Hand-over note: cleanroom air shower

The customer packs medical devices. Dust comes into the cleanroom on people's gowns. They want a walk-through airlock that blows it off with filtered air, one person at a time. Other sites have the same need, so plan for 300 a year.

**Use**
- Up to 400 passages a day, for ten years.
- One person of up to 130 kg, sometimes carrying a box 500 mm wide, with the door open at a right angle.
- Air from both sides, at 20 m/s or more where it leaves the outlets, until the filters are due for change. Users differ in height.
- Blowing time set on site, from 10 to 60 s.
- Only one door opens at a time, and none during blowing. An emergency stop inside, a release on the clean side or a power cut must let people out.
- Staff must be able to see whoever is inside.

**Place**
- The exit end is sealed with foam strip into a wall opening 1420 mm wide and 2120 mm high. The rest stands outside the cleanroom.
- At most 1850 mm long with both doors shut, and 2450 mm high, all projections included.
- Lockers stand 100 mm from the right side, seen from the entry. The left side faces a gangway.
- It comes in by crane from above, at 600 kg or less.
- The supply is 380 V, three phases with neutral and earth, on a cable with an IEC 60309 connector (female) of 16 A.

**Upkeep**
- The site stocks H13 filters to EN 1822, 600 x 600 x 120 mm, and wants to use them.
- Filters and fans are reached from inside the booth. Whatever is washed monthly comes out without tools.
- Inside faces are wiped with 70% alcohol.

**Cost**
- Works cost of 6,000 euros at most.

**Our means:** a general metal shop with machining, sheet and tube work, welding, polishing and electrical assembly. Regular suppliers cover castings, mouldings, pressings, spinnings, rubber, glass, coatings, circuit boards and catalogue parts.

**Design reasoning**

**What the wall opening leaves**

The opening fixes most of the section. I make the cabinet 1400 wide and 2100 high, which leaves 10 mm a side for foam. With two side cases of 300, the booth is 800 wide. A base of 40 and a roof of 80 leave 1980 of height. The body is 1500 long.

Everything that stands proud of the box must keep clear of the wall and the lockers. The mains inlet and the 24 V supply therefore go on the roof toward the entry, and the isolator goes on the left skin.

Hinged doors that open outward suit this best. An inward leaf of 790 would sweep more than half of a booth 1420 long, with a person in it. A sliding leaf needs about 800 of wall beside the doorway, and there is a case of 300, then the lockers on one side and the gangway on the other.

**Air: the filter sets the flow**

A 600 x 600 x 120 filter passes about 620 m3/h at 130 Pa. I give each side one filter and nine nozzles of 30 bore. At 25.5 m/s they pass 9 x 707 mm2 x 25.5 m/s = 0.162 m3/s, or 584 m3/h. Nozzles of 40 bore would need 814 m3/h even at the 20 m/s asked for, more than one filter is rated for.

The rows stand 698, 1065 and 1432 above the booth's floor. Each nozzle is a ball that swivels 30 degrees, so the top jets reach about 1680 at the middle of the booth.

I estimate the losses at 800 Pa: nozzles 475, clean filter 125, fan outlet 125, grille and prefilter 60, inlet guard 15. A single fan on the roof would be serviced from a ladder, not from the booth, and need a duct down each side. Under each filter there is already a room 515 high, so each case gets its own fan there, and the air runs in a closed loop on each side.

The wheel is 206 in diameter and sits directly on a 0.55 kW, 2800 rpm motor. A four-pole motor at half the speed would need a wheel of about 412 for the same tip speed, and the case is only 300 deep. The scroll's side plates already fill it from 8 to 284.

If every passage starts both fans, they see 400 x 300 days x 10 years = 1.2 million starts. A blade weighs about 14 g and pulls outward with about 110 N. A ring halfway along halves the blades' span, which leaves a quarter of the bending at their welds.

**The side case as frame, duct and door post**

Each case is a ladder of two bulkheads and four decks, closed by an outer skin and two folded columns that are also the door posts. The decks part suction below, clean air in the middle and wiring above, with the switchgear in the left case. The filter is clamped toward the outer skin, its gasket squeezed from 6 to 4. This gasket, and beads of silicone along the seat's edges, part the pressure side from the clean air.

Painted mild steel is cheaper, but it chips, and the inside is wiped with alcohol. I choose stainless 304 and recover cost elsewhere. The skins are only 1.21 thick, with ribs and hat sections where they need stiffness. One case frame, turned half round, serves both sides. At 300 a year, laser cutting and a press brake need no dedicated tools, provided that each piece unfolds flat and its flanges stop short of each other at the corners.

Small repeated pieces are different. There are 5,400 nozzles a year, so the dish is drawn in a press, the ball spun and its socket moulded in acetal, which asks for draft on the bosses. The 24,000 fan blades are stamped. Handles are bent tube, hinge pins, sockets and bushes turned, and door frames sawn tube.

**Getting in for service**

Three panels close each case toward the booth, on foam tape. Two tabs carry a panel while its screws are out, so one person can manage it. The control panel carries wiring, so it swings up on a piano hinge and two 90 N gas springs. The return grille lifts off keyhole studs, and the washable prefilter slides out behind it.

**Doors that let go**

Solenoid bolts can jam under a push. Electromagnets of 1800 N simply release without current, and both the emergency stop and the clean-side release break their feed by wire. A hard pull of 500 N on a handle, 590 from the hinge line, puts 500 x 590 / 687 = 430 N on the magnet.

Each leaf holds two toughened panes, so people inside are seen. It weighs about 35 kg. Even if only the two lower hinges share this, 1387 apart, each sees 343 N x 398 / 1387 = 98 N sideways, in bronze bushes. A lip seal bridges the 4 mm between door and stop, and a hydraulic closer shuts the leaf.

**Lifting and standing**

Four M12 eyes take 1250 N each, on plumb slings from a spreader: 5000 N, or 510 kg. Channels inside two roof beams lead this into the beams' legs, and others lead it on to the bolts of the cases. The floor is a 1.9 deck on seven channels that stand on the ground. Within the booth, the free strip between their brims is 104 wide.

**Bought parts**

Motors, filters, closers, magnets, gas springs, switchgear, lamps, seals and fastenings come from catalogues, and the panes are toughened to size. The entry door's floor stop is a catalogue part too; it is packed loose, and the model below leaves it out. The control board is our own layout, made outside.

**Order of assembly**

Base, cases, roof and door frames are welded and passivated. The cases are bolted to the base, and the roof to them. The fans slide in on their rubber mounts and are raised onto packers, which squeezes the outlet gasket against the deck. Then come electrics and cables, while roof and ducts are open; the door stops, seals and magnets; the lid; filters and panels; and the glazed doors and closers. Rotation, jet speed, filter leakage, earthing and interlock are tested last.

**Check against the brief**

- Wall opening: met. The end is 1400 wide and 2103 high over the lid's screws.
- Length: met, 1652 over the handles, and at most 826 + 750 + 270 = 1846 where the floor stop is fitted.
- Height: met, 2215 over the supply's housing. The inlet ends at 2156, so the site's connector and the bend of its cable have 294 above it, to be checked.
- Sides: met with the doors open up to a right angle. Nothing stands out on the right; the isolator stands 27 into the gangway. Swung right back, the entry door reaches 490 past the right side. A floor stop 80 high, with a rubber buffer, therefore comes in the box: if the lockers come that far forward, the site screws it down beside the doorway, where it catches the leaf at a right angle. The length allowed lets it reach only 270 out from the cabinet. So near the hinges it takes about three times a push at the leaf's edge, and stop, hinges and leaf are to be tested for that.
- Mass: met on paper. The pieces add up to about 500 kg. That almost uses up the 510 kg that the four eyes are worked out for, so the first one is to be weighed and test lifted. Safe lifting is missed as yet: stiff slings can leave it all on two diagonal eyes, so the whole lifting path, with its channels, welds and bolts, must be worked out for the 600 kg allowed: 600 x 9.81 / 2 = 2940 N an eye. The model below has neither this nor the lower floor named at the end, and both hold up its release to the shop.
- Box of 500: met. At 90 degrees, about 650 remains between the open door's handle and the far jamb.
- Person of 130 kg: to be tested under a heel, on the lower floor. The floor is meant for 1500 N, against 1275 N.
- Jets of 20 m/s: to be tested. I estimate 25.5 with clean filters and 22 when their drop has doubled.
- Height of users: met for the trunk by the swivel, missed at the extremes. At the middle the jets reach from about 450 to 1680, or 490 to 1720 over the lower floor, so ankles and the crown of a tall person get little air. Rows further down or up would meet the fan's room and the wiring, so I ask the buyer whether this reach will do.
- Passages and ten years: to be tested, above all the blade welds. The closers also see 1.2 million cycles, and EN 1154 proves only 500,000, so before release I must find a type proven for more, or plan their replacement with the buyer.
- Blowing time and interlock: to be tested on the finished board.
- Emergency exit: met by the wiring, since every way out cuts the magnets' current.
- View inside: met, through two panes of 665 x 820 in each door.
- Supply: met, with a five-pole 16 A inlet and 3.3 A drawn.
- Filters: met. Two seats take the stock size, and filters and fans come out through the booth.
- Monthly washing without tools: met, as the grille is lifted 10 off its studs and the prefilter behind it has no screws.
- Alcohol: met by 304, anodised aluminium and PET on the wiped walls and controls, and by glass in the beam's reflector, where acrylic may craze. The reflector has prisms, as the polarised sensor doesn't see glass beads. Seals, lamps, buttons, the sounder and the closers' paint are to be tested.
- Cost: not costed, and to be added up from quotes and shop hours before anything is ordered. The shared case frame, thin skins, untooled sheet work and catalogue parts serve it.

A level way through is missed: there is a 40 mm step at each door, which can trip someone who carries a box, and only 1922 of headroom under the magnets. Ramps don't fit the length allowed, so the booth's floor must come down onto the ground between the cases, and the doors, their stops and seals must reach down to it. This gives the head about 38 more and puts the jets as much higher above the floor. Still to be worked out are how the base then ties the two cases together and stays shut under them, how a thin floor lies on uneven ground, and the new heights of door frames and panes.

I accept some weak spots. The roof's wiring needs a ladder, and tying a new lock lead needs the lid off. Some leads of one kind can be crossed at the board, so each is labelled and the last test must try every door and light.

design.py (build123d, millimetres) builds the pieces and their assembly, and ends with product, the parts list, where each made piece names the folder of its shop programs. Its other words: bodies: what moves as one, the first standing still; joins: how the copies of a body hold; joints: a tree, each at 0 in the pose drawn; stops: copies that meet at the end of a range; loops: pins that close a linkage; order: each copy with the way it comes from, and how far; show: about six seconds of the product at work; bends: pressed aside as the other moves; carries: the load of its use; yearly: how many are made in a year; spec: the ratings, loads, sizes and flows of such a product; drives: what moves each axis; tools: tool points with their payload; harnesses: wires and cables with their ends, holds and runs, cut to length. Part 1 of 7:

FILE: design.py
"""Stainless steel cleanroom air shower: two interlocked glazed doors, and a fan, two filters and nine nozzles in each side case."""

import math

from build123d import *


# Sheet gauges
PLATE_NAME, SPUN, THIN, SKIN, STOUT, DECK, PLATE, THICK = 0.61, 0.76, 0.91, 1.21, 1.52, 1.9, 2.66, 3.42
HINGE_BACKING_T, BACKING_T = 4.76, 6.35  # tapped plates
EDGE_BREAK, FINE_BREAK = 0.3, 0.2  # on cut edges that a hand meets; the second on sheet under 1 thick

# Fastenings
CLEAR = {2.5: 2.9, 3: 3.4, 4: 4.5, 5: 5.5, 6: 6.6}
WIDE = {4: 5, 5: 6.5, 6: 7.5, 8: 11, 12: 16}  # clearance holes that meet a welded frame
CLINCH = {4: (5.4, 7.9, 2), 5: (6.4, 8.7, 2), 6: (8.7, 11, 4)}  # hole, body, height
WELD_NUT = {6: (8, 11, 5), 8: (10.5, 14, 6.5), 12: (14.8, 19, 10)}  # DIN 929: hole, flats, height
WASHER_T, LOCK_WASHER_T, NUT_PILOT = 1.6, 2, 0.9
BLIND_RIVET_HOLE, STANDOFF_D, EARTH_STUD_D = 3.3, 4.2, 6
TAPE_W, TAPE_FREE, TAPE_SET = 18, 3.2, 2  # foam tape, free and squeezed down to the heads of the rivet nuts
RIVET_NUT_D, RIVET_NUT_HEAD, RIVET_NUT_L, RIVET_NUT_THREAD = 7, 10, 15, (-3, -13)  # M5 with a closed end
GROMMET_SMALL, GROMMET_LARGE = 14, 40

# Cabinet
WIDTH, DEPTH, HEIGHT = 1400, 1500, 2100
BASE_H, ROOF_H, CASE_W, POST = 40, 80, 300, 100
WALL_X = WIDTH / 2 - CASE_W
CASE_X = WALL_X + CASE_W / 2
CEILING = HEIGHT - ROOF_H
CASE_H = CEILING - BASE_H
BAY_Y = DEPTH / 2 - POST
SEAM, EDGE_R, CUT_OUT_R, FIT_UP = 1, 2.5, 5, 0.3
CLEAT_W, CLEAT_H, CLEAT_R = 50, 23, 4.5  # the channels that the booth is lifted by

# Base
CHANNEL_XS = (-CASE_X, -380, -190, 0, 190, 380, CASE_X)
CHANNEL_W, CHANNEL_L, BRIM = 50, DEPTH - 10, 18
ANCHOR_Y, ANCHOR_HOLE, SLEEVE_D = 560, 12, 16
CASE_BOLTS = [(x, y) for x in (-90, 90) for y in (-ANCHOR_Y, ANCHOR_Y)]  # about the middle of a case
CASE_BOLT_L = 20

# Side case; its x runs from the booth's wall to the outer skin
LIP_X, TAPE_X = SKIN + TAPE_SET, SKIN + TAPE_SET / 2
SKIN_X = CASE_W - SKIN
FRAME_W, FRAME_X, FRAME_L = SKIN_X - LIP_X, (SKIN_X + LIP_X) / 2, 2 * (BAY_Y - SKIN)
LIP, FLANGE, SILL, RAIL, DECK_RELIEF = 40, 25, 35, 50, 7
PANEL_FOOT, LOW_SEAM, HIGH_SEAM, PANEL_HEAD = BASE_H + 10, 581, 1621, CEILING - 10
FAN_DECK_Z, TOP_DECK_Z = LOW_SEAM - RAIL / 2, HIGH_SEAM + RAIL / 2 - SKIN  # undersides
PLENUM_H, PLENUM_Z = TOP_DECK_Z - FAN_DECK_Z - SKIN, (TOP_DECK_Z + FAN_DECK_Z + SKIN) / 2
PANEL_L = 2 * BAY_Y - SEAM
SCREW_EDGE, SCREW_Y = 11, BAY_Y - LIP / 2
# Foot and head of each wall panel, and its screws in a row and up each side
RETURN_BAY, NOZZLE_BAY, UPPER_BAY = (PANEL_FOOT, LOW_SEAM, 4, 0), (LOW_SEAM, HIGH_SEAM, 8, 4), (HIGH_SEAM, PANEL_HEAD, 5, 0)
RISER_Y = 250  # cable holes to the roof
CONDUIT_Y, CONDUIT_D, CONDUIT_WALL, CONDUIT_PROUD, CONDUIT_PLAY = -600, 25, 1, 12, 0.2  # leads the cables down through the plenum
CONDUIT_L = PLENUM_H + 2 * CONDUIT_PROUD
STIFFENER_W, STIFFENER_H, STIFFENER_NOTCH = 36, 18, 3
SKIN_STIFFENER_W, SKIN_STIFFENER_H = 50, 30
PANEL_RIB, PANEL_RIB_PLAY = 20, 4  # its legs, and its room in the frame
PANEL_RIB_Y = BAY_Y - LIP - PANEL_RIB_PLAY
HANGER_ZS, HANGER_L, HANGER_H = (495, 1580, 1900), 25, 30  # tabs on the bulkheads that the panels hang on
HOOK_DEEP, HOOK_LIP, UPRIGHT_RIB_L, SHORT_RIB_L = 19, 8, 900, 350
NOZZLE_RIB_Z = LOW_SEAM + RAIL / 2 + PANEL_RIB_PLAY + SKIN  # the top of the web along a nozzle panel's foot
SEALANT_W, SEALANT_H = 6, 3

# Return air
GRILLE_Z, SLOT_L, SLOT_W, SLOT_PITCH, SLOT_COUNT = 155, 80, 7, (90, 14), (13, 7)
PREFILTER_L, PREFILTER_H, PREFILTER_T, PREFILTER_RIM = 1200, 130, 15, 10
PREFILTER_PLAY, PREFILTER_RAIL_FOOT = 1, 13
GRILLE_L, GRILLE_FOOT, GRILLE_HEAD = 1270, 76, 264
GRILLE_STUD_D, GRILLE_STUD_HEAD, GRILLE_PLAY, GRILLE_LIFT = 5, 9, 0.3, 10
GRILLE_STUDS = [(k * y, z) for y, z in ((205, 252), (615, 252), (620, 110)) for k in (-1, 1)]
BEAM_Z, SENSOR_D, REFLECTOR_D = 535, 18, 42
SENSOR_DEEP, SENSOR_SOCKET = 42, 10  # its body and its M12 socket behind the panel

# Nozzles
NOZZLE_Z, NOZZLE_PITCH = 1105, 367
NOZZLES = [(i * NOZZLE_PITCH, NOZZLE_Z + k * NOZZLE_PITCH) for i in (-1, 0, 1) for k in (-1, 0, 1)]
DISH_D, DISH_MOUTH, DISH_FLOOR, DISH_EYE, DISH_DEEP, DISH_HOLE = 155, 128, 96, 67, 26, 132
DISH_R = 3
BALL_D, BALL_BACK, BALL_SET, SPOUT_D, SPOUT_L, SPOUT_R = 70, 25, 12, 30, 39, 4
SOCKET_WALL, SOCKET_DEEP, SOCKET_PLAY, SOCKET_SCREW_R, SOCKET_RIM, SOCKET_BOSS = 2.5, 28, 0.3, 43, 47.5, 11
BOSS_D, BOSS_PILOT, BOSS_RIB = (6, 6.4), (2.2, 2.5), (4, 1.6)  # diameters at tip and root; length and thickness
BOSS_ROOT_R = 0.8
ORING_BORE, ORING_CORD, ORING_SET, SOCKET_MOUTH = 65, 4, 2.7, 72.2  # a sponge ring, free and squeezed between dish, socket and ball
SWIVEL = 30

# HEPA filter and its seat
HEPA, HEPA_T, HEPA_RIM, HEPA_GASKET_FREE, HEPA_GASKET_SET, PLEATS = 600, 120, 20, 6, 4, 35
SEAT_X, SEAT_W = 205, 680
HEPA_X = SEAT_X - HEPA_GASKET_SET - HEPA_T  # its clean face
ROD_Y, ROD_Z, ROD_L, ROD_IN = (HEPA - HEPA_RIM) / 2, HEPA / 2 + 18, 145, 9
RODS = [(i * ROD_Y, k * ROD_Z) for i in (-1, 1) for k in (-1, 1)]
BAR_W, BAR_H, BAR_L = 32, 15, 2 * ROD_Z + 34
GUIDE_L, GUIDE_W, SHELF_W, GUIDE_PLAY, GUIDE_FLARE, GUIDE_FLARE_ANGLE = 200, 80, 120, 1.5, 15, 30
RIB_AT, RIB_L, YOKE_L, YOKE_FOOT = HEPA / 2 - HEPA_RIM + 2, 520, 660, 50  # the angles behind the gasket

# Fan; its origin is the middle of the motor's flange
FAN_X, FAN_Y, FAN_Z = 136, 60, 340
WHEEL_D, WHEEL_EYE, WHEEL_RING_BORE, WHEEL_W, WHEEL_BACK, BLADES = 206, 170, 150, 125, 13, 40
BLADE_TIP, BLADE_SET, BLADE_BEND, BLADE_R, BLADE_LEGS, BLADE_PLAY = 100.5, 125, 80, 6, (10, 8), 0.15
HUB_D, HUB_L, HUB_FLANGE, HUB_GRIP, HUB_RIVET_R, HUB_RIVET_HOLE, END_WASHER_D, END_WASHER_T = 26, 31, 54, 6, 19, 4.1, 24, 4.76
SCROLL_W, SCROLL_STEP, SCROLL_OUT, SCROLL_FLAT, TONGUE_SWEEP, TONGUE_RAMP, TONGUE_R = 160, 10, 142, 10, 30, 27, 8
SIDE_LAND, SIDE_CORNER, SIDE_WAIST, FAN_FOOT_RISE, FAN_TOE, MOUNT_HOLE = 6, 60, -100, 20, 18, 7  # the scroll's side plates
OUTLET_IN, OUTLET_RIM, OUTLET_FREE, OUTLET_SET, OUTLET_RADII = 72, 10, 10, 7, (2, 4)  # the flange may sway 9.5 before it meets the deck's rim
FAN_SAG = 2  # the mounts are drawn unloaded; the outlet settles by this under the fan's weight and the gasket's push
OUTLET_TOP = FAN_DECK_Z - OUTLET_SET + FAN_SAG - PLATE - FAN_Z
OUTLET_X, OUTLET_Y = (OUTLET_IN + SCROLL_OUT) / 2, PLATE + SCROLL_W / 2
FAN_W = SCROLL_W + 2 * PLATE
INLET_HOLE, INLET_D, INLET_THROAT, INLET_DEEP, INLET_R, INLET_STUD_R = 208, 236, 170, 24, 12, 111
GUARD_SLOT, GUARD_RINGS, GUARD_SPOKES, GUARD_SPOKE_W = 8, range(14, 95, 10), 6, 3  # ISO 13857: slots of 8 stand 20 or more from the wheel
PACKER_L, PACKER_W, PACKER_T = 245, 24, 6.35
BEARER_L, BEARER_W, BEARER_H = 260, 44, 22
MOUNT_D, MOUNT_H, MOUNT_PLATE, MOUNT_THREAD = 20, 20, 2, 6  # soft enough to keep the fan's own frequencies well under its 47 Hz
MOUNT_XS, MOUNT_YS = (-80, 125), (-40, FAN_W + 28)  # close to the side plates, whose feet are thin
MOUNTS = [(x, y) for y in MOUNT_YS for x in MOUNT_XS]
BEARER_TOP = BASE_H + SKIN + BEARER_H
FAN_FOOT = BEARER_TOP + MOUNT_H + PACKER_T - FAN_Z
# IEC 71 B14 flange and shaft
MOTOR_FLANGE, MOTOR_BOLTS, MOTOR_SPIGOT, MOTOR_SHAFT, MOTOR_SHAFT_L, MOTOR_KEY = 105, 85, 70, 14, 30, 5
KEYWAY_TOP = MOTOR_SHAFT / 2 + 2.3  # DIN 6885
MOTOR_SHOULDER, MOTOR_D, MOTOR_L, MOTOR_BOX, MOTOR_BOX_TOP, MOTOR_BOX_AT = 17, 138, 213, 94, 112, -95
MOTOR_GLAND_AT, MOTOR_GLAND_L = (0, MOTOR_BOX_TOP - 24, MOTOR_BOX_AT - MOTOR_BOX / 2), 16

# Roof
ROOF_LIP, LID_INSET, LID_SCREW_EDGE, LID_SCREW_PITCH = 28, 4, 17, 400
BEAM_Y, BEAM_W, BEAM_L = 530, 120, WIDTH - 2 * ROOF_LIP - 4
BEAM_H = ROOF_H - 2 * SKIN
LID_ROW = [(k - 1.5) * LID_SCREW_PITCH for k in range(4)]
LID_END_SCREWS = [(x, k * (DEPTH / 2 - LID_SCREW_EDGE)) for x in LID_ROW for k in (-1, 1)]
LID_SCREWS = LID_END_SCREWS + [(k * (WIDTH / 2 - LID_SCREW_EDGE), y) for y in LID_ROW for k in (-1, 1)]
LID_BEARER_L, LID_BEARER_W = 940, 110
HATCH_Y, HATCH_L, HATCH_W, HATCH_LAP = 225, 960, 270, 26  # the two openings in the lid
HATCH_SCREWS = [(i * HATCH_L / 2, k * (HATCH_W + HATCH_LAP) / 2) for i in (-1, 0, 1) for k in (-1, 1)]
EYES = [(i * CASE_X, k * BEAM_Y) for k in (-1, 1) for i in (-1, 1)]
RISERS = [(-CASE_X, -RISER_Y), (-CASE_X, RISER_Y), (CASE_X, -RISER_Y)]
LAMP_Y, LAMP_D, LAMP_RIM = 340, 120, 3
LAMP_BODY, LAMP_LENS, LAMP_LIP, LAMP_SCREW_R = 86, 94, 97, 53
LAMP_H, LAMP_GRIP_L, LAMP_GRIP_W = 24, 30, 9  # its body, and the grip of its lead on top
HOUSING_X, HOUSING_Y, HOUSING_W, HOUSING_L, HOUSING_H = 393, -508, 34, 225, 115
HOUSING_VENT_D, HOUSING_VENT_PITCH, HOUSING_VENTS = 7, 11, (15, 8)
HOUSING_FOOT = 22
HOUSING_SCREWS = [(i * (HOUSING_W / 2 + 13), y) for i in (-1, 1) for y in (-95, 98)]
SUPPLY_L, SUPPLY_W, SUPPLY_H, SUPPLY_Y, SUPPLY_Z, SUPPLY_PITCH = 129, 97, 30, -35, 57, 9.5
SUPPLY_TERMINAL_X, SUPPLY_TERMINAL_H = SUPPLY_L / 2 - 9.5, 17  # the face under its terminal screws
GLAND_D, GLAND_HOLE, GLAND_THREAD, GLANDS = 12, 12.3, 8, [(4, 70), (-4, 97)]  # for 230 V and 24 V, about the housing's middle
SUPPLY_HOLES, SUPPLY_ROW, SUPPLY_WASHER_T = [(i * 52.5, k * 38.5) for i in (-1, 1) for k in (-1, 1)], -12.25, 0.5  # a screw may enter by 2
MAINS_AT, MAINS_FLANGE, MAINS_FLANGE_T, MAINS_HOLES, MAINS_CUT, MAINS_DEEP = (-CASE_X, -RISER_Y), 75, 4, 60, 50, 22  # IEC 60309 inlet
MAINS_PIN_R = 13.25

# Doors; depths run inward from the cabinet's end face
DOOR_GAP, DOOR_T, TUBE_WALL, TUBE_R = 5, 40, 1.2, 1.5
DOOR_W, DOOR_FOOT, DOOR_HEAD = 2 * (WALL_X - DOOR_GAP), BASE_H + DOOR_GAP, CEILING - DOOR_GAP
STILE_W, LOW_RAIL, MID_RAIL, TOP_RAIL = 60, 100, 100, 120
LIGHT_W = DOOR_W - 2 * STILE_W
LIGHT_H = (DOOR_HEAD - DOOR_FOOT - LOW_RAIL - MID_RAIL - TOP_RAIL) / 2
MID_RAIL_Z = DOOR_FOOT + LOW_RAIL + LIGHT_H + MID_RAIL / 2
TOP_RAIL_Z = DOOR_HEAD - TOP_RAIL / 2
LIGHT_ZS = [MID_RAIL_Z + k * (MID_RAIL + LIGHT_H) / 2 for k in (-1, 1)]
BEAD, BEAD_WALL, INNER_BEAD_W = 10, 1, 15  # the wall, and the foot of the beads in the booth
BEAD_SCREWS, BEAD_SCREW_Y = (-260, 0, 260), 13  # along each inner bead, and from the middle of the glass
BEAD_NUT_D, BEAD_NUT_HEAD, BEAD_NUT_THREAD = 6, 7, (-3.5, -8)  # M4 rivet nuts with a small countersunk head
STILE_Z = (DOOR_FOOT + DOOR_HEAD) / 2
STILE_SCREWS = [z - MID_RAIL_Z + along for z in LIGHT_ZS for along in BEAD_SCREWS]  # even about its middle, so that one stile serves both sides
PANE_T, PANE_ROOM, GLAZING_T, GLAZING_SET = 5, 2.5, 9, 7.7  # the channel free, and squeezed between the beads
BEAD_Y = (GLAZING_SET + BEAD) / 2
VENT_D, VENT_DEEP, WALL_CLEAR = 3, 12, 1.5
BACKING_H, BACKING_R, BACKING_PLAY, HINGE_BACKING_W, HINGE_BACKING_IN = 90, 2, 2, 44, 8  # tapped plates inside rails, stops and posts
STOP_W, STOP_T, STOP_SCREW_ZS = 40, 20, (545, 1020, 1495)
SEAL_W, SEAL_T, SEAL_GAP, SEAL_BITE, SEAL_EDGE = 12, 0.8, 4, 0.2, 1.5  # the gap takes the 1.5 that the roof may shift on its bolts
SWEEP_FIN, SWEEP_TRAIL = 0.7, 3
STOP_DEEP, SOFFIT = DOOR_T + SEAL_GAP + STOP_W / 2, CEILING - STOP_T
STOP_SCREWS = [(0, z - (SOFFIT + BASE_H) / 2) for z in STOP_SCREW_ZS]
SEAL_X, SEAL_HEAD = WALL_X - STOP_T + SEAL_EDGE + SEAL_W / 2, SOFFIT + SEAL_EDGE  # the middle of a jamb's strip, and the lower edge of the head's
STOP_SLEEVE_D = 8
DOOR_SWING = 180
HINGE_ZS, HINGE_D, KNUCKLE, BUSH_FLANGE = (207, 1594, 1857), 15, 63, 2
HINGE_X, HINGE_OUT = WALL_X - DOOR_GAP / 2, 8
PIN_D, PIN_L, BUSH_D, BUSH_L, HINGE_BORE_L, HINGE_SEAT_L, LEAD_IN = 8, 24, 11, 20, 25, 23, 0.5
PIN_PLAY = 0.3  # lets three welded hinges turn on one line
REAMING = 0.2  # what a drill leaves to the reamer
FLAG_W, FLAG_H = 38, 60
FLAG_DEEP, FLAG_Z = HINGE_D / 2 - HINGE_OUT + FLAG_W / 2, (KNUCKLE + BUSH_FLANGE) / 2
FLAG_SCREWS = [(9, -20), (-2, 0), (9, 20)]  # inward and up from the flag's middle
FLAG_SLOT, FLAG_SLOT_DEEP = (44, 8), 8  # a door flag is welded through it to the stile, close to the knuckle
HANDLE_X, HANDLE_SPAN, HANDLE_D, HANDLE_WALL, HANDLE_OUT, HANDLE_R = -193, 260, 22, 1.5, 65, 33
HANDLE_XS = [HANDLE_X + k * HANDLE_SPAN / 2 for k in (-1, 1)]
ROSE_D, ROSE_T = 38, 9
FOOT_H, FOOT_BORE, STUD_D, STUD_HEAD, STUD_HEAD_H, STUD_NECK, STUD_NECK_W, GRUB_Z, GRUB_L = 16, 16.5, 12, 16, 8, 13, 4.2, 4, 12
HANDLE_HOLES = (7, STUD_D + 0.2)  # outer and inner wall
WARNING_SIGN, PULL_SIGN = (224, 1832, 200, 104), (-274, 1141, 100, 120)  # x, z, width, height
NAMEPLATE_X, NAMEPLATE_Z, NAMEPLATE_W, NAMEPLATE_H = -576, 1947, 235, 129
NAMEPLATE_RIVETS = [(i * 111, k * 58) for i in (-1, 1) for k in (-1, 1)]

# Closer with a parallel arm: x and depth of its three pivots
PINION, ELBOW, SHOE = (231, DOOR_T + 20), (5, 90), (242, 120)
CLOSER_Z, CLOSER_L, CLOSER_H, CLOSER_T, ARM_Z, FOREARM_Z = 1934, 148, 58, 40, 1974, 1987
CLOSER_SCREWS = [(i * 68, k * 10) for i in (-1, 1) for k in (-1, 1)]
CLOSER_FOOT, SHOE_T, SHOE_SCREWS = 6, 5, (-36, -8, 20)
EYE_T, EYE_ROOM = 8, 8.2  # an eye of the forearm, and its room on a pin
LOCK_X, LOCK_L, LOCK_H, LOCK_T, LOCK_SINK, LOCK_SCREWS = -290, 170, 38, 21, 4, (-75, 75)
ARMATURE_L, ARMATURE_H, ARMATURE_T, ARMATURE_PAD, ARMATURE_Z = 130, 33, 10, 1.5, 1979
ARMATURE_SHIMS, SHIM_T = 2, 1  # none to four, chosen so that the armature meets the magnet as the door meets its seal
GUIDE_PIN_D, GUIDE_PIN_L, GUIDE_PINS = 4, 12, [(-30, 0), (30, 0)]
REED_X, REED_L, REED_T, REED_Z, REED_SCREWS = -130, 48, 12, 1991, (-17, 17)
HEAD_CABLE_X, LOCK_LEAD_DROP, REED_LEAD_DROP = -180, 22, 9  # the leads leave the ends of lock and switch so far under the soffit
RELEASE_X, RELEASE_Z, RELEASE_W, RELEASE_T, RELEASE_FOOT, RELEASE_TRAVEL = -480, 1200, 72, 42, 6, 5  # the emergency release on the clean side
RELEASE_SCREWS = [(k * 26, k * 26) for k in (-1, 1)]
RELEASE_ROOM, RELEASE_ROOM_DEEP, RELEASE_TERMINALS, RELEASE_PITCH = 40, 22, 14, 5  # the wiring room in its back
COVER_D, COVER_H, COVER_WALL, COVER_HINGE, COVER_KNUCKLE, COVER_PIN, COVER_TAB = 52, 28, 2, 31, 6, 2, 16  # the clear flap over its button
RELEASE_CONDUIT_D, RELEASE_CONDUIT_R, RELEASE_CONDUIT_DEEP, RELEASE_CONDUIT_RISE = 16, 32, 56, 560  # from the box up through its column
RELEASE_CONDUIT_ENDS = (2, -POST - 20)  # out from the column's face

# Controls in the left wall; across is toward the exit
BEZEL_Z, BEZEL_W, BEZEL_H, BEZEL_T, BEZEL_R, BEZEL_EDGE, BEZEL_RIM = 1797, 220, 140, 10, 8, 2, 7
RECESS, RECESS_R, FASCIA_T = (BEZEL_W - 2 * BEZEL_RIM, BEZEL_H - 2 * BEZEL_RIM), 5, 2
WINDOW, WINDOW_R = (100, 43), 4
BEZEL_SCREWS = [(i * 95, k * 55) for i in (-1, 1) for k in (-1, 1)]
BEZEL_CUT, CONTROL_PLAY = (172, 108), 0.5
SOUNDER_Y, SOUNDER_HEAD, SOUNDER_PROUD, SOUNDER_DEEP, SOUNDER_PITCH = -400, 29, 12, 42, 8
DISPLAY_UP, DISPLAY_T, DISPLAY_SCREWS = 18, 1.6, [(i * 46.5, k * 27.5) for i in (-1, 1) for k in (-1, 1)]
DISPLAY_LIFT = 3  # keeps its solder joints off the bezel
BACKPACK_L, BACKPACK_AT = 42, (-20, 16)  # the display's I2C board
DISPLAY_SOCKET = (BACKPACK_AT[0] - BACKPACK_L / 2, BACKPACK_AT[1], -7)
BARREL_DEEP, TAB_PITCH, TAB_L = 24, 6, 7  # keys and lights, each with two tabs of 2.8 x 0.5
KEY_D, KEYS = 16, [(i * 25, -36) for i in (-1, 1)]
PILOT_D, PILOTS = 12, [(i * 72, DISPLAY_UP) for i in (-1, 1)]
STOP_BUTTON_Y, STOP_BUTTON_Z, STOP_BUTTON_TRAVEL = -550, NOZZLE_Z, 5  # at hand height, beside the entry
CONTACTS_BACK, CONTACT_PITCH, CONTACT_SPAN = -47, 10, 24  # its two contact blocks, and the spring terminals in their backs
BRACKET_H, BRACKET_NOSE, BRACKET_SLANT, BRACKET_FOOT = 120, 65, 35, 20  # holds the stop button to the case
BRACKET_SCREWS, BRACKET_OPENING, BACKING_DISC_D, BACKING_DISC_T = 90, 70, 60, 0.5  # the nozzle panel lifts off over the button
BARREL_D, BARREL_HOLE, BARREL_NUT = 22, 22.3, (29, 6)  # stop button and sounder, IEC 60947-5-1
ISOLATOR_Y, ISOLATOR_Z, ISOLATOR_T, ISOLATOR_PROUD, ISOLATOR_DEEP, ISOLATOR_HOLES, ISOLATOR_SHAFT_HOLE = -370, 1800, 5, 27, 38, 36, 10
ISOLATOR_W, ISOLATOR_PITCH, ISOLATOR_ENTRY = 43, 9, -28  # its body, and its four terminals above and below

# The control panel swings up on a piano hinge and two gas springs; x and y are the side case's
FLAP_Z, FLAP_GAP, FLAP_SWING = 1972, 5, 90
PIANO_L, PIANO_W, PIANO_T, PIANO_D, PIANO_PIN, PIANO_KNUCKLES = 1244, 32, 1, 4.4, 2.4, 25  # its ends press into the tape at each side
HINGE_SEAL_W = 30
STRUT_YS, STRUT_TOP, STRUT_FOOT = (-340, 340), (22, FLAP_Z - 80), (45, FLAP_Z - 300)  # x and z of the pivots
STRUT_L, STRUT_STROKE, STRUT_D, STRUT_ROD, STRUT_END = 305, 120, 15, 6, 16
STRUT_RIB_L, STRUT_RIB_Z, STRUT_FOOT_L, STRUT_LAND = 240, 1810, 40, 11

# Gear plate over the left plenum; places are across from its middle
GEAR_Y, GEAR_Z, GEAR_L, GEAR_H, GEAR_RISE = 10, 1833, 620, 260, 18
GEAR_X = -WALL_X - SKIN_X + GEAR_RISE
DIN_AT, DIN_L, DIN_W, DIN_H, DIN_T, DIN_SCREWS = -110, 340, 35, 7.5, 1, (-160, 160)  # IEC 60715 rail
# Devices on the rail: width, height, depth, height of the nose, depth of the shoulders, poles
TERMINAL_SIZE, END_STOP_SIZE = (5.2, 47.7, 42, 33.4, 31.5, 1), (9.5, 44, 30, 24, 22, 1)
MAIN_BREAKER_SIZE, CONTROL_BREAKER_SIZE = (53.4, 85, 68, 45, 44, 3), (17.8, 85, 68, 45, 44, 1)
CONTACTOR_SIZE, OVERLOAD_SIZE = (45, 58, 73, 34.8, 51, 3), (45, 80, 80, 45, 50, 3)
ENTRY_D, ENTRY_DEEP, ENTRY_STEP = 4, 10, 8  # a power terminal's mouth; each of the contactor's has two, one behind the other
CONTROL_ENTRY_D, CONTROL_ENTRY_DEEP, CONTROL_PITCH, CONTROL_SET = 3, 7, 9, 10  # a control terminal's mouth, and its place under a nose's face
TERMINALS_AT, MAIN_BREAKER, CONTROL_BREAKER, CONTACTOR, OVERLOADS = -242, -190, -138, -100, (-45, 10)
*EARTH_TERMINALS, NEUTRAL_TERMINAL = [TERMINALS_AT + k * TERMINAL_SIZE[0] for k in range(-2, 3)]
END_STOPS = [TERMINALS_AT + k * (5 * TERMINAL_SIZE[0] + END_STOP_SIZE[0]) / 2 for k in (-1, 1)]
EARTH_STUD, STUD_FLANGE_D, STUD_FLANGE, RING_T, RING_L, RING_BARREL = (-296, 40), 13, 2, 0.8, 19.5, 5
DUCT_UP, DUCT_W, DUCT_H, DUCT_WALL, DUCT_SLOT, DUCT_PITCH = 104, 40, 60, 1.5, 8, 20
UPPER_DUCT, LOWER_DUCT = (-120, 320, 2), (0, 600, 3)  # place, length, screws
DUCT_SCREW_PITCH = 260
DUCT_SCREWS = [(at + DUCT_SCREW_PITCH * (k - (count - 1) / 2), up) for (at, _, count), up in ((UPPER_DUCT, DUCT_UP), (LOWER_DUCT, -DUCT_UP)) for k in range(count)]
BOARD_AT, BOARD_W, BOARD_H, BOARD_T, BOARD_R, BOARD_HOLE, BOARD_LIFT, BOARD_ROW = 190, 160, 110, 1.6, 3, 3.2, 10, 40
BOARD_SCREWS = [(i * (BOARD_W / 2 - 5), k * (BOARD_H / 2 - 5)) for i in (-1, 0, 1) for k in (-1, 1)]
UPPER_PORTS = {"supply": -60, "entry lamp": -46, "exit lamp": -34, "entry lock": -22, "exit lock": -10, "door release": 13, "sounder": 25, "entry switch": 44, "exit switch": 56}
LOWER_PORTS = {"contactor": -63, "left overload": -52, "right overload": -42, "emergency stop": -29, "stop light": -17, "go light": -8, "fans on": 10, "key 1": 20, "key 2": 30, "display": 45, "sensor": 61}
BOARD_PORTS = {port: (x, y) for row, y in ((UPPER_PORTS, BOARD_ROW), (LOWER_PORTS, -BOARD_ROW)) for port, x in row.items()}

# Cables, and what holds them
MAINS_CABLE_D, MOTOR_CABLE_D, FEED_CABLE_D, SUPPLY_CABLE_D, EARTH_WIRE_D = 10.6, 7, 5.7, 6.1, 3.7
STOP_CABLE_D, CONTROL_CABLE_D, DOOR_CABLE_D, DISPLAY_CABLE_D, REED_CABLE_D = 5.2, 5, 4.2, 4, 3.5
POWER_LOOM_D, FEED_LOOM_D, ROOF_LOOM_D, ENTRY_LOOM_D = 12.7, 9, 13.5, 11  # tied bundles
PANEL_LOOM_D, BEZEL_LOOM_D, SOUNDER_LOOM_D, KEY_LOOM_D = 9.5, 7.5, 5.2, 4.5
SHEATH_LEAD, SHEATH_PROUD = 18, 3  # a sheath ends so far past a tie or inside a duct, and past a gland
GLAND_H, GLAND_GRIP = 22, 12
CLIP_W, CLIP_BORE, CLIP_RISE, CLIP_T = 19, 5.2, 5, 1.3
TIE_MOUNT_W, TIE_MOUNT_H, TIE_BRIDGE = 25, 5.5, 12
TIE_W, TIE_FOOT, TIE_LEG, TIE_RISE, TIE_SLOT, TIE_SPAN = 25, 25, 70, 55, (5.5, 2.5), 12  # a welded bracket with slots for ties of 4.8
LANE_FLOOR, LANE_PITCH, BEFORE_DUCT, SHOULDER_CLEAR = 13, 9, -3.5, 50  # lanes in a duct, the row before its slots, and a control wire's bend under the rail
ISOLATOR_TIE, ISOLATOR_LOOP, EARTH_ASIDE, FEED_TIE = 100, 75, 30, (-322, 1850)  # over, under and beside the isolator
RISER_ASIDE, CONDUIT_ASIDE, HEAD_ASIDE = 25, 75, 10  # from a riser, a conduit or a beam's grommet to its bracket
RISER_LEAD, POWER_RISER, CONDUIT_LANE = 15, 8, 4  # a cable's straight way on each side of a riser, and its place in a riser or conduit that it shares
POWER_DUCT_TIE, ROOF_EARTH_TIE, RIGHT_EARTH_Y = (-590, -335), (-610, 10 - RISER_Y), -230
POWER_XS, SUPPLY_XS, SUPPLY_FEED_TIE = range(-400, 351, 150), range(-260, 301, 280), (440, -350)  # tie mounts on the ceiling
SIGNAL_LANE_X, SIGNAL_YS, SUPPLY_LANE_Y = -505, range(100, -201, -150), HOUSING_Y + GLANDS[1][1]
WIRE_RISE = 10  # of a loose wire or plug over a sheet or rib
DOOR_PLUG_X, DOOR_PLUG_PITCH, DOOR_TIES = -310, 16, {"sockets": -80, "leads": 70, "lamp": 180}  # under each hatch; the ties count from the plugs
LEFT_MOTOR_YS, STOP_LANE_X, STOP_YS = range(80, 371, 145), -650, range(110, -491, -150)  # along the left top deck
RELEASE_CLIPS, RELEASE_LOOP = (305, 445), [(x, 520, 1890) for x in (-650, -550)]  # y on gear plate and skin, and the crest of the slack
SENSOR_CLIP_Y, SENSOR_LANE_X, SENSOR_YS = 490, -630, range(500, 199, -150)  # on the skin, and under the fan deck
MOTOR_PLUG_Y, MOTOR_LEAD_Y, MOTOR_PLUG_TAIL = -440, -355, 39  # the plug under each fan deck, the tie of the motor's lead, and the cable from plug to tie; y is the side case's
LOOM_Y, LOOM_ZS, LOOM_BRANCH, LOOM_CORNER_X = 350, (1790, 1890), {"panel earth": 120, "loom branch": 280}, -590  # the control panel's loom up the skin
HINGE_LOOM_X, HINGE_LOOM_YS, FLAP_LOOM_Z, SOUNDER_TIE_YS = -455, (280, -110), 1905, (-250, -410)  # along the panel's hinge
BEZEL_LOOM, BEZEL_TIE_YS, BEZEL_TIE_ZS = (-160, 1705), range(-90, 41, 65), (1855, 1760)  # round the bezel
DECK_GLAND, STOP_CLIP_ZS, STOP_SHEATH = (190, 600), range(1530, 1249, -140), (0, 45, CONTACTS_BACK - 25)  # the stop button's cable; x and y are the side case's
ROOF_BOND, CASE_BOND, PANEL_BOND = (-590, -150), (CASE_X, -170), (-480, 1760)  # earth studs
LID_BONDS, LID_LOOP = [(-590, -80), (-640, -80)], 240  # studs on the ceiling and under the lid, and the slack of their wire

LOW = (Align.CENTER, Align.CENTER, Align.MIN)
HIGH = (Align.CENTER, Align.CENTER, Align.MAX)
ALONG_Y = Plane(origin=(0, 0, 0), x_dir=(0, 0, 1), z_dir=(0, 1, 0))  # sketch x is z, sketch y is x


# ---------------------------------------------------------------- Features that many pieces share


def sheet_section(points, t, radii=None):
    """The section of a bent sheet. The points are the sharp corners of one face, and the metal lies to their left."""
    points = [Vector(*p) for p in points]
    ways = [(b - a).normalized() for a, b in zip(points, points[1:])]
    lefts = [Vector(-w.Y, w.X) for w in ways]
    with BuildSketch() as section:
        with BuildLine():
            for face in (0, t):
                last = points[0] + lefts[0] * face
                for k, corner in enumerate(points[1:-1]):
                    inner = radii[k] if radii else t
                    reach = inner + t if ways[k].cross(ways[k + 1]).Z > 0 else -inner
                    middle = (lefts[k] + lefts[k + 1]).normalized()
                    centre = corner + middle * (reach / middle.dot(lefts[k]))
                    arc = [centre + way * (face - reach) for way in (lefts[k], middle, lefts[k + 1])]
                    Line(last, arc[0])
                    ThreePointArc(*arc)
                    last = arc[2]
                Line(last, points[-1] + lefts[-1] * face)
            for k in (0, -1):
                Line(points[k], points[k] + lefts[k] * t)
        make_face()
    return section.sketch


def cut_edges(part, t):
    """The edges round the outline of a bent sheet, on both its faces."""
    cut = [face for face in part.faces() if any(math.isclose(edge.length, t) for edge in face.edges())]
    return [edge for face in cut for edge in face.edges() if not math.isclose(edge.length, t)]


def fold(plane, points, t, length, radii=None, edge_break=0):
    """A length of bent sheet, half of it to each side of the plane."""
    if edge_break:
        with BuildPart() as strip:
            fold(plane, points, t, length, radii)
            chamfer(cut_edges(strip.part, t), edge_break)
        add(strip.part)
    else:
        extrude(plane.offset(-length / 2) * sheet_section(points, t, radii), length, dir=plane.z_dir)


def hat(width, height, t):
    """The corners of a hat section that stands on its brims."""
    half = width / 2 - t
    return [(-width / 2 - BRIM, 0), (-half, 0), (-half, height - t), (half, height - t), (half, 0), (width / 2 + BRIM, 0)]


def inside_corners(part):
    """The edges along which two faces meet in a notch."""
    corners = []
    for edge in part.edges():
        normals = [face.normal_at(edge @ 0.5) for face in part.faces() if edge in face.edges()]
        if normals[0].get_angle(normals[-1]) > 18 and part.is_inside(edge @ 0.5 + (normals[0] - normals[-1]).normalized() * 0.02):
            corners.append(edge)
    return corners


def cleat(length):
    """A channel along x that hangs under z = 0."""
    half = CLEAT_W / 2
    fold(Plane.YZ, [(half, -CLEAT_H), (half, 0), (-half, 0), (-half, -CLEAT_H)], THICK, length, [CLEAT_R] * 2)


def angle_rib(leg, t, length):
    """An equal angle along y; its foot lies on x = 0."""
    fold(Plane.XZ, [(0, leg), (0, 0), (leg, 0)], t, length)


def pan(size_x, size_y, t, flanges, edge_break=0):
    """A sheet on z = 0 with flanges. For each side, by its angle from +x: height (down if negative), length (None: all that the corners leave)."""
    edge = {a: (size_y if a % 180 else size_x) / 2 - (2 * t if a in flanges else 0) for a in (0, 90, 180, 270)}
    with Locations(((edge[0] - edge[180]) / 2, (edge[90] - edge[270]) / 2)):
        Box(edge[0] + edge[180], edge[90] + edge[270], t, align=LOW)
    for angle, (height, length) in flanges.items():
        root, left, right = edge[angle], edge[(angle + 90) % 360], edge[(angle - 90) % 360]
        corners = [(root + 2 * t, 0), (root + 2 * t, height)] if height > 0 else [(root + t, 0), (root + t, height + t)]
        fold(Plane.XZ.rotated((0, 0, angle)).offset((right - left) / 2), [(root - t, 0), *corners], t, length or left + right, edge_break=edge_break)


def shut_corners(size_x, size_y, t, z0, z1):
    """Widens the four flanges of a pan until they meet for welding."""
    with Locations((0, 0, z0)):
        with GridLocations(0, size_y - t, 1, 2):
            Box(size_x, t, z1 - z0, align=LOW)
        with GridLocations(size_x - t, 0, 2, 1):
            Box(t, size_y - 2 * t - 0.4, z1 - z0, align=LOW)


def holes(plane, spots, d, reach=5):
    """Round holes at the spots of a plane, as deep as the reach to each side of it."""
    with Locations(*[plane * Pos(*spot) for spot in spots]):
        Cylinder(d / 2, 2 * reach, mode=Mode.SUBTRACT)


def slab(plane, width, height, t, r=0, at=(0, 0), mode=Mode.ADD):
    """A rectangle with round corners, raised from a plane or cut into it."""
    with BuildSketch(plane) as outline:
        with Locations(at):
            RectangleRounded(width, height, r) if r else Rectangle(width, height)
    extrude(outline.sketch, t, dir=plane.z_dir, mode=mode)


def box_tube(plane, width, height, length, wall=TUBE_WALL):
    """A length of rectangular tube, half of it to each side of the plane."""
    slab(plane.offset(-length / 2), width, height, length, TUBE_R)
    slab(plane.offset(-length / 2), width - 2 * wall, height - 2 * wall, length, TUBE_R - wall, mode=Mode.SUBTRACT)


def end_edges(edges, axis):
    """Those of the edges that lie first and last along the axis."""
    groups = edges.group_by(axis)
    return groups[0] + groups[-1]


def door_tube(plane, width, height, length):
    """A tube of a door's frame, its sawn ends broken outside."""
    with BuildPart() as tube:
        slab(plane.offset(-length / 2), width, height, length, TUBE_R)
        chamfer(end_edges(tube.edges(), Axis(plane.origin, plane.z_dir)), EDGE_BREAK)
        slab(plane.offset(-length / 2), width - 2 * TUBE_WALL, height - 2 * TUBE_WALL, length, TUBE_R - TUBE_WALL, mode=Mode.SUBTRACT)
    add(tube.part)


def turned(*profile, plane=Plane.XY, mode=Mode.ADD):
    """A profile of radii and heights, revolved about the plane's normal."""
    with BuildSketch(Plane.XZ) as half:
        Polygon(*profile, align=None)
    revolve(plane.location * half.sketch, Axis(plane.origin, plane.z_dir), mode=mode)


def hexagon(flats, z0, z1, mode=Mode.ADD):
    with BuildSketch(Plane.XY.offset(z0)) as outline:
        RegularPolygon(flats / 2, 6, major_radius=False)
    extrude(outline.sketch, z1 - z0, mode=mode)


def countersinks(plane, spots, d, depth):
    """Holes for ISO 10642 screws whose heads lie flush in the plane."""
    with Locations(*[plane * Pos(*spot) for spot in spots]):
        CounterSinkHole(CLEAR[d] / 2, 1.12 * d, depth, 90)


def in_line(count, pitch, v=0):
    return [(pitch * (k - (count - 1) / 2), v) for k in range(count)]


def control_entries(plane, count, pitch):
    """The mouths of a row of small terminals."""
    holes(plane, in_line(count, pitch), CONTROL_ENTRY_D, CONTROL_ENTRY_DEEP)


def on_circle(radius, count, start=0):
    return [(radius * math.cos(a), radius * math.sin(a)) for a in (math.radians(start + 360 * k / count) for k in range(count))]


def on_square(side):
    return [(i * side / 2, k * side / 2) for i in (-1, 1) for k in (-1, 1)]


def shifted(spots, u, v):
    return [(a + u, b + v) for a, b in spots]


def mirrored(part, plane=Plane.XZ):
    with BuildPart() as other:
        mirror(part, about=plane)
    return other.part


def middle(bay):
    return (bay[0] + bay[1]) / 2


def panel_screws(bay):
    """y and z of the screws round a wall panel."""
    low, high, in_row, between = bay[0] + SCREW_EDGE, bay[1] - SCREW_EDGE, *bay[2:]
    rows = [(2 * SCREW_Y * k / (in_row - 1) - SCREW_Y, z) for z in (low, high) for k in range(in_row)]
    return rows + [(y, low + (high - low) * (k + 1) / (between + 1)) for y in (-SCREW_Y, SCREW_Y) for k in range(between)]


WALL_SCREWS = panel_screws(RETURN_BAY) + panel_screws(NOZZLE_BAY) + panel_screws(UPPER_BAY)
HATCH_NUTS = [spot for k in (-1, 1) for spot in shifted(HATCH_SCREWS, 0, k * HATCH_Y)]
LID_NUTS = shifted(HOUSING_SCREWS, HOUSING_X, HOUSING_Y) + shifted(on_square(MAINS_HOLES), *MAINS_AT) + HATCH_NUTS
LAMP_SCREWS, MOTOR_SCREWS = on_circle(LAMP_SCREW_R, 3), on_circle(MOTOR_BOLTS / 2, 4, 45)
HUB_RIVETS, INLET_STUDS = on_circle(HUB_RIVET_R, 4, 45), on_circle(INLET_STUD_R, 3)
GUIDE_HOLES = shifted(GUIDE_PINS, LOCK_X, ARMATURE_Z - TOP_RAIL_Z)

BLADE_PLACES = [Rot(0, 0, 360 * k / BLADES) * Pos(BLADE_TIP, 0) * Rot(0, 0, BLADE_SET) for k in range(BLADES)]


# ---------------------------------------------------------------- Base


def make_base_deck(edge_break=EDGE_BREAK):
    with BuildPart() as deck:
        pan(WIDTH, DEPTH, DECK, {a: (-BASE_H, None) for a in (0, 90, 180, 270)})
        shut_corners(WIDTH, DEPTH, DECK, DECK - BASE_H, -DECK)
        if edge_break:
            chamfer(end_edges(deck.edges().filter_by(Axis.Z), Axis.X), edge_break)
        for x in (-CASE_X, CASE_X):
            holes(Plane.XY, shifted(CASE_BOLTS, x, 0), WELD_NUT[8][0])
            holes(Plane.XY, [(x, -ANCHOR_Y), (x, ANCHOR_Y)], SLEEVE_D + 0.2)
    return deck.part


def make_base_channel(edge_break=EDGE_BREAK):
    with BuildPart() as channel:
        fold(Plane.XZ, hat(CHANNEL_W, BASE_H - DECK, STOUT), STOUT, CHANNEL_L, edge_break=edge_break)
        holes(Plane.XY.offset(BASE_H - DECK), [(0, -ANCHOR_Y), (0, ANCHOR_Y)], ANCHOR_HOLE)
    return channel.part


def make_anchor_sleeve():
    """Takes the pull of an M10 floor anchor through the base."""
    return make_washer(ANCHOR_HOLE, SLEEVE_D, BASE_H - STOUT)


# ---------------------------------------------------------------- Side cases


def make_bulkhead():
    with BuildPart() as bulkhead:
        half = FRAME_W / 2
        fold(Plane.XY.offset(CASE_H / 2), [(half, -FLANGE), (half, 0), (-half, 0), (-half, -LIP)], SKIN, CASE_H, [EDGE_R] * 2)
        holes(Plane.YZ.offset(-half), [(y - BAY_Y, z - BASE_H) for y, z in WALL_SCREWS if y == SCREW_Y], RIVET_NUT_D)
        for z in HANGER_ZS:
            slab(Plane.YZ.offset(-half), HANGER_L + CUT_OUT_R, HANGER_H, SKIN, 2, ((CUT_OUT_R - HANGER_L) / 2 - LIP, z - HANGER_H / 2 - BASE_H))
    return bulkhead.part


def make_cable_bulkhead():
    """Its hole takes the release's conduit on the left, and vents the column on the right."""
    with BuildPart() as bulkhead:
        mirror(make_bulkhead(), about=Plane.XZ)
        holes(Plane.XZ, [(-RELEASE_X - WALL_X - FRAME_X, RELEASE_Z + RELEASE_CONDUIT_RISE - BASE_H)], RELEASE_CONDUIT_D + CONDUIT_PLAY)
    return bulkhead.part


def case_deck(z, rail, rim):
    """A deck between the bulkheads, its underside at z. The rail toward the booth takes the panels' screws."""
    end = (rim, FRAME_W - 2 * DECK_RELIEF)
    pan(FRAME_W, FRAME_L, SKIN, {180: (rail, 2 * (BAY_Y - LIP - FIT_UP)), 0: (rim, 2 * (BAY_Y - FLANGE - FIT_UP)), 90: end, 270: end})
    holes(Plane.YZ.offset(-FRAME_W / 2), [(y, up - z) for y, up in WALL_SCREWS if abs(y) < SCREW_Y and abs(up - z) < RAIL], RIVET_NUT_D)


def make_case_floor():
    with BuildPart() as floor:
        case_deck(BASE_H, SILL, FLANGE)
        holes(Plane.XY, shifted(CASE_BOLTS, CASE_W / 2 - FRAME_X, 0), WIDE[8])
        holes(Plane.XY, [(CASE_W / 2 - FRAME_X, k * ANCHOR_Y) for k in (-1, 1)], ANCHOR_HOLE + 2)
    return floor.part


def make_fan_deck():
    with BuildPart() as deck:
        case_deck(FAN_DECK_Z, RAIL, -FLANGE)
        slab(Plane.XY, SCROLL_OUT - OUTLET_IN, SCROLL_W, SKIN, OUTLET_RADII[0], (FAN_X + OUTLET_X - FRAME_X, FAN_Y + OUTLET_Y), Mode.SUBTRACT)
        holes(Plane.XY, [(0, CONDUIT_Y)], CONDUIT_D + CONDUIT_PLAY)
    return deck.part


def make_top_deck():
    with BuildPart() as deck:
        case_deck(TOP_DECK_Z, -RAIL, FLANGE)
        holes(Plane.XY, [(0, CONDUIT_Y)], CONDUIT_D + CONDUIT_PLAY)
        holes(Plane.XY, shifted([DECK_GLAND], -FRAME_X, 0), GLAND_HOLE)
    return deck.part


def make_case_top():
    with BuildPart() as lid:
        case_deck(CEILING - SKIN, -SILL, -FLANGE)
        holes(Plane.XY, shifted(CASE_BOLTS, CASE_W / 2 - FRAME_X, 0), WIDE[8])
        holes(Plane.XY, [(CASE_W / 2 - FRAME_X, k * RISER_Y) for k in (-1, 1)], GROMMET_LARGE + 16)
    return lid.part


def make_case_cleat():
    """Leads the pull of two roof bolts into the flanges of the case's top."""
    with BuildPart() as channel:
        cleat(math.floor(FRAME_W - 4 * SKIN))
        holes(Plane.XY, [(x + CASE_W / 2 - FRAME_X, 0) for x, y in CASE_BOLTS if y > 0], WIDE[8])
    return channel.part


def make_case_seal():
    """A fillet of silicone along the foot or the head of a case, toward the booth."""
    with BuildPart() as seal:
        with BuildSketch(Plane.XZ):
            Polygon((0, 0), (0, SEALANT_W), (-SEALANT_H, 0), align=None)
        extrude(amount=BAY_Y, both=True)
    return seal.part


def make_cable_conduit():
    """Welded all round in two decks, so that it is shut off from the clean air. Both its mouths lie open behind a panel."""
    return make_washer(CONDUIT_D - 2 * CONDUIT_WALL, CONDUIT_D, CONDUIT_L)


def make_release_conduit():
    """A cable that is pushed in over the top deck comes out behind the release's box. The column's face is y = 0."""
    (outer, inner), deep, rise = RELEASE_CONDUIT_ENDS, RELEASE_CONDUIT_DEEP, RELEASE_CONDUIT_RISE
    with BuildPart() as conduit:
        with BuildLine(Plane.YZ) as path:
            FilletPolyline((outer, 0), (-deep, 0), (-deep, rise), (inner, rise), radius=RELEASE_CONDUIT_R)
        with BuildSketch(ALONG_Y.offset(outer)):
            Circle(RELEASE_CONDUIT_D / 2)
            Circle(RELEASE_CONDUIT_D / 2 - CONDUIT_WALL, mode=Mode.SUBTRACT)
        sweep(path=path.line)
    return conduit.part


def make_conduit_bush(d):
    """Covers the cut edge of a conduit's mouth at z = 0; drawn free."""
    grip, rim = d / 2 - CONDUIT_WALL + 0.1, d / 2 + 1
    bore = grip - 1.5
    with BuildPart() as bush:
        turned((bore, -8), (grip - 0.5, -8), (grip, -6), (grip, 0), (rim, 0), (rim, 2), (bore, 2))
        fillet(bush.edges().group_by(Axis.Z)[-1], 1.2)
    return bush.part


def make_right_skin():
    with BuildPart() as skin:
        slab(Plane.YZ, PANEL_L, CASE_H, SKIN, at=(0, CASE_H / 2))
        chamfer(skin.edges().group_by(Axis.X)[-1], EDGE_BREAK)
    return skin.part


def make_left_skin():
    with BuildPart() as skin:
        add(make_right_skin())
        holes(Plane.YZ, [(-ISOLATOR_Y, ISOLATOR_Z - BASE_H)], ISOLATOR_SHAFT_HOLE)
        holes(Plane.YZ, shifted(on_square(ISOLATOR_HOLES), -ISOLATOR_Y, ISOLATOR_Z - BASE_H), CLEAR[4])
    return skin.part


def column(post, edge_break):
    """A column at the entry, its face on y = 0; the door post is its side at x = post."""
    half = CASE_W / 2
    fold(Plane.XY.offset(CASE_H / 2), [(FLANGE - half, POST), (-half, POST), (-half, 0), (half, 0), (half, POST), (half - FLANGE, POST)], SKIN, CASE_H, [EDGE_R] * 4, edge_break)
    holes(Plane.YZ.offset(post), [(STOP_DEEP, z - BASE_H) for z in STOP_SCREW_ZS], CLINCH[4][0])


def make_entry_hinge_column(edge_break=EDGE_BREAK):
    with BuildPart() as part:
        column(-CASE_W / 2, edge_break)
        for z in HINGE_ZS:
            holes(Plane.YZ.offset(-CASE_W / 2), shifted(FLAG_SCREWS, FLAG_DEEP, z - FLAG_Z - BASE_H), CLEAR[5])
    return part.part


def make_exit_hinge_column(edge_break=EDGE_BREAK):
    return mirrored(make_entry_hinge_column(edge_break))


def make_entry_latch_column(edge_break=EDGE_BREAK):
    with BuildPart() as part:
        column(CASE_W / 2, edge_break)
        holes(Plane.XZ, shifted(NAMEPLATE_RIVETS, NAMEPLATE_X + CASE_X, NAMEPLATE_Z - BASE_H), BLIND_RIVET_HOLE)
    return part.part


def make_exit_latch_column(edge_break=EDGE_BREAK):
    with BuildPart() as part:
        column(CASE_W / 2, edge_break)
        release = (RELEASE_X + CASE_X, RELEASE_Z - BASE_H)
        holes(Plane.XZ, [release], RELEASE_CONDUIT_D + CONDUIT_PLAY)
        holes(Plane.XZ, shifted(RELEASE_SCREWS, *release), CLINCH[4][0])
    return mirrored(part.part)


def make_nameplate():
    with BuildPart() as plate:
        slab(Plane.XY, NAMEPLATE_W, NAMEPLATE_H, PLATE_NAME, 3)
        chamfer(plate.edges().group_by(Axis.Z)[-1], FINE_BREAK)
        holes(Plane.XY, NAMEPLATE_RIVETS, BLIND_RIVET_HOLE + 0.1)
    return plate.part


def make_skin_stiffener():
    """Stands from deck to deck, and holds the outer skin flat against the fan's pressure."""
    with BuildPart() as stiffener:
        fold(Plane.YZ, hat(SKIN_STIFFENER_W, SKIN_STIFFENER_H, THIN), THIN, PLENUM_H)
    return stiffener.part


# ---------------------------------------------------------------- Filters


def make_filter_seat():
    """With the outer skin and two decks it forms the pressure box. Its face takes a 600 x 600 filter to EN 1822."""
    back, half = SKIN_X - SEAT_X, SEAT_W / 2
    with BuildPart() as seat:
        corners = [(back, -half - FLANGE), (back, -half), (STOUT, -half), (STOUT, half), (back, half), (back, half + FLANGE)]
        fold(Plane.XY.offset(PLENUM_Z - NOZZLE_Z), corners, STOUT, PLENUM_H)
        slab(Plane.YZ, HEPA - 2 * HEPA_RIM, HEPA - 2 * HEPA_RIM, STOUT, CUT_OUT_R, mode=Mode.SUBTRACT)
        holes(Plane.YZ, RODS, WIDE[6])
    return seat.part


def make_plenum_seal():
    """A bead of silicone round the floor or the ceiling of the clean plenum. It shuts the deck's corner reliefs and the seams of the pressure box."""
    front, end, flange, side = LIP_X + SKIN, FRAME_L / 2, SEAT_W / 2 + FLANGE, SEAT_W / 2 + STOUT
    bulkhead = [(front, end), (SKIN_X - SKIN, end), (SKIN_X - SKIN, BAY_Y - FLANGE), (SKIN_X, BAY_Y - FLANGE)]
    seat = [(SKIN_X, flange), (SKIN_X - STOUT, flange), (SKIN_X - STOUT, side), (SEAT_X, side), (SEAT_X, 0)]
    face, back, wall = SEAT_X - SEALANT_W, SKIN_X - SEALANT_W, end - SEALANT_W
    free = [(face, 0), (face, side + SEALANT_W), (back, side + SEALANT_W), (back, wall), (front + SEALANT_W, wall), (front + SEALANT_W, BAY_Y - LIP), (front, BAY_Y - LIP)]
    with BuildPart() as seal:
        with BuildSketch():
            Polygon(*bulkhead, *seat, *free, align=None)
            for corner, r in zip(bulkhead[:2] + seat[2:4], (EDGE_R, EDGE_R, STOUT, 2 * STOUT)):
                fillet(vertices().sort_by_distance(corner)[0], r)
            mirror(about=Plane.XZ)
        extrude(amount=SEALANT_H)
    return seal.part


def lap_bead(t):
    """The section of a bead over the edge of a sheet that lies on x = 0."""
    return [(0, 0), (0, SEALANT_W), (-SEALANT_H, 0), (-t, -SEALANT_H), (-t, 0)]


def make_seat_seal():
    """A bead of silicone up the edge of the seat's brim, so that no air passes the filter by; the outer skin is x = 0."""
    with BuildPart() as seal:
        with BuildSketch():
            Polygon(*lap_bead(STOUT), align=None)
        extrude(amount=PLENUM_H / 2 - SEALANT_H, both=True)
    return seal.part
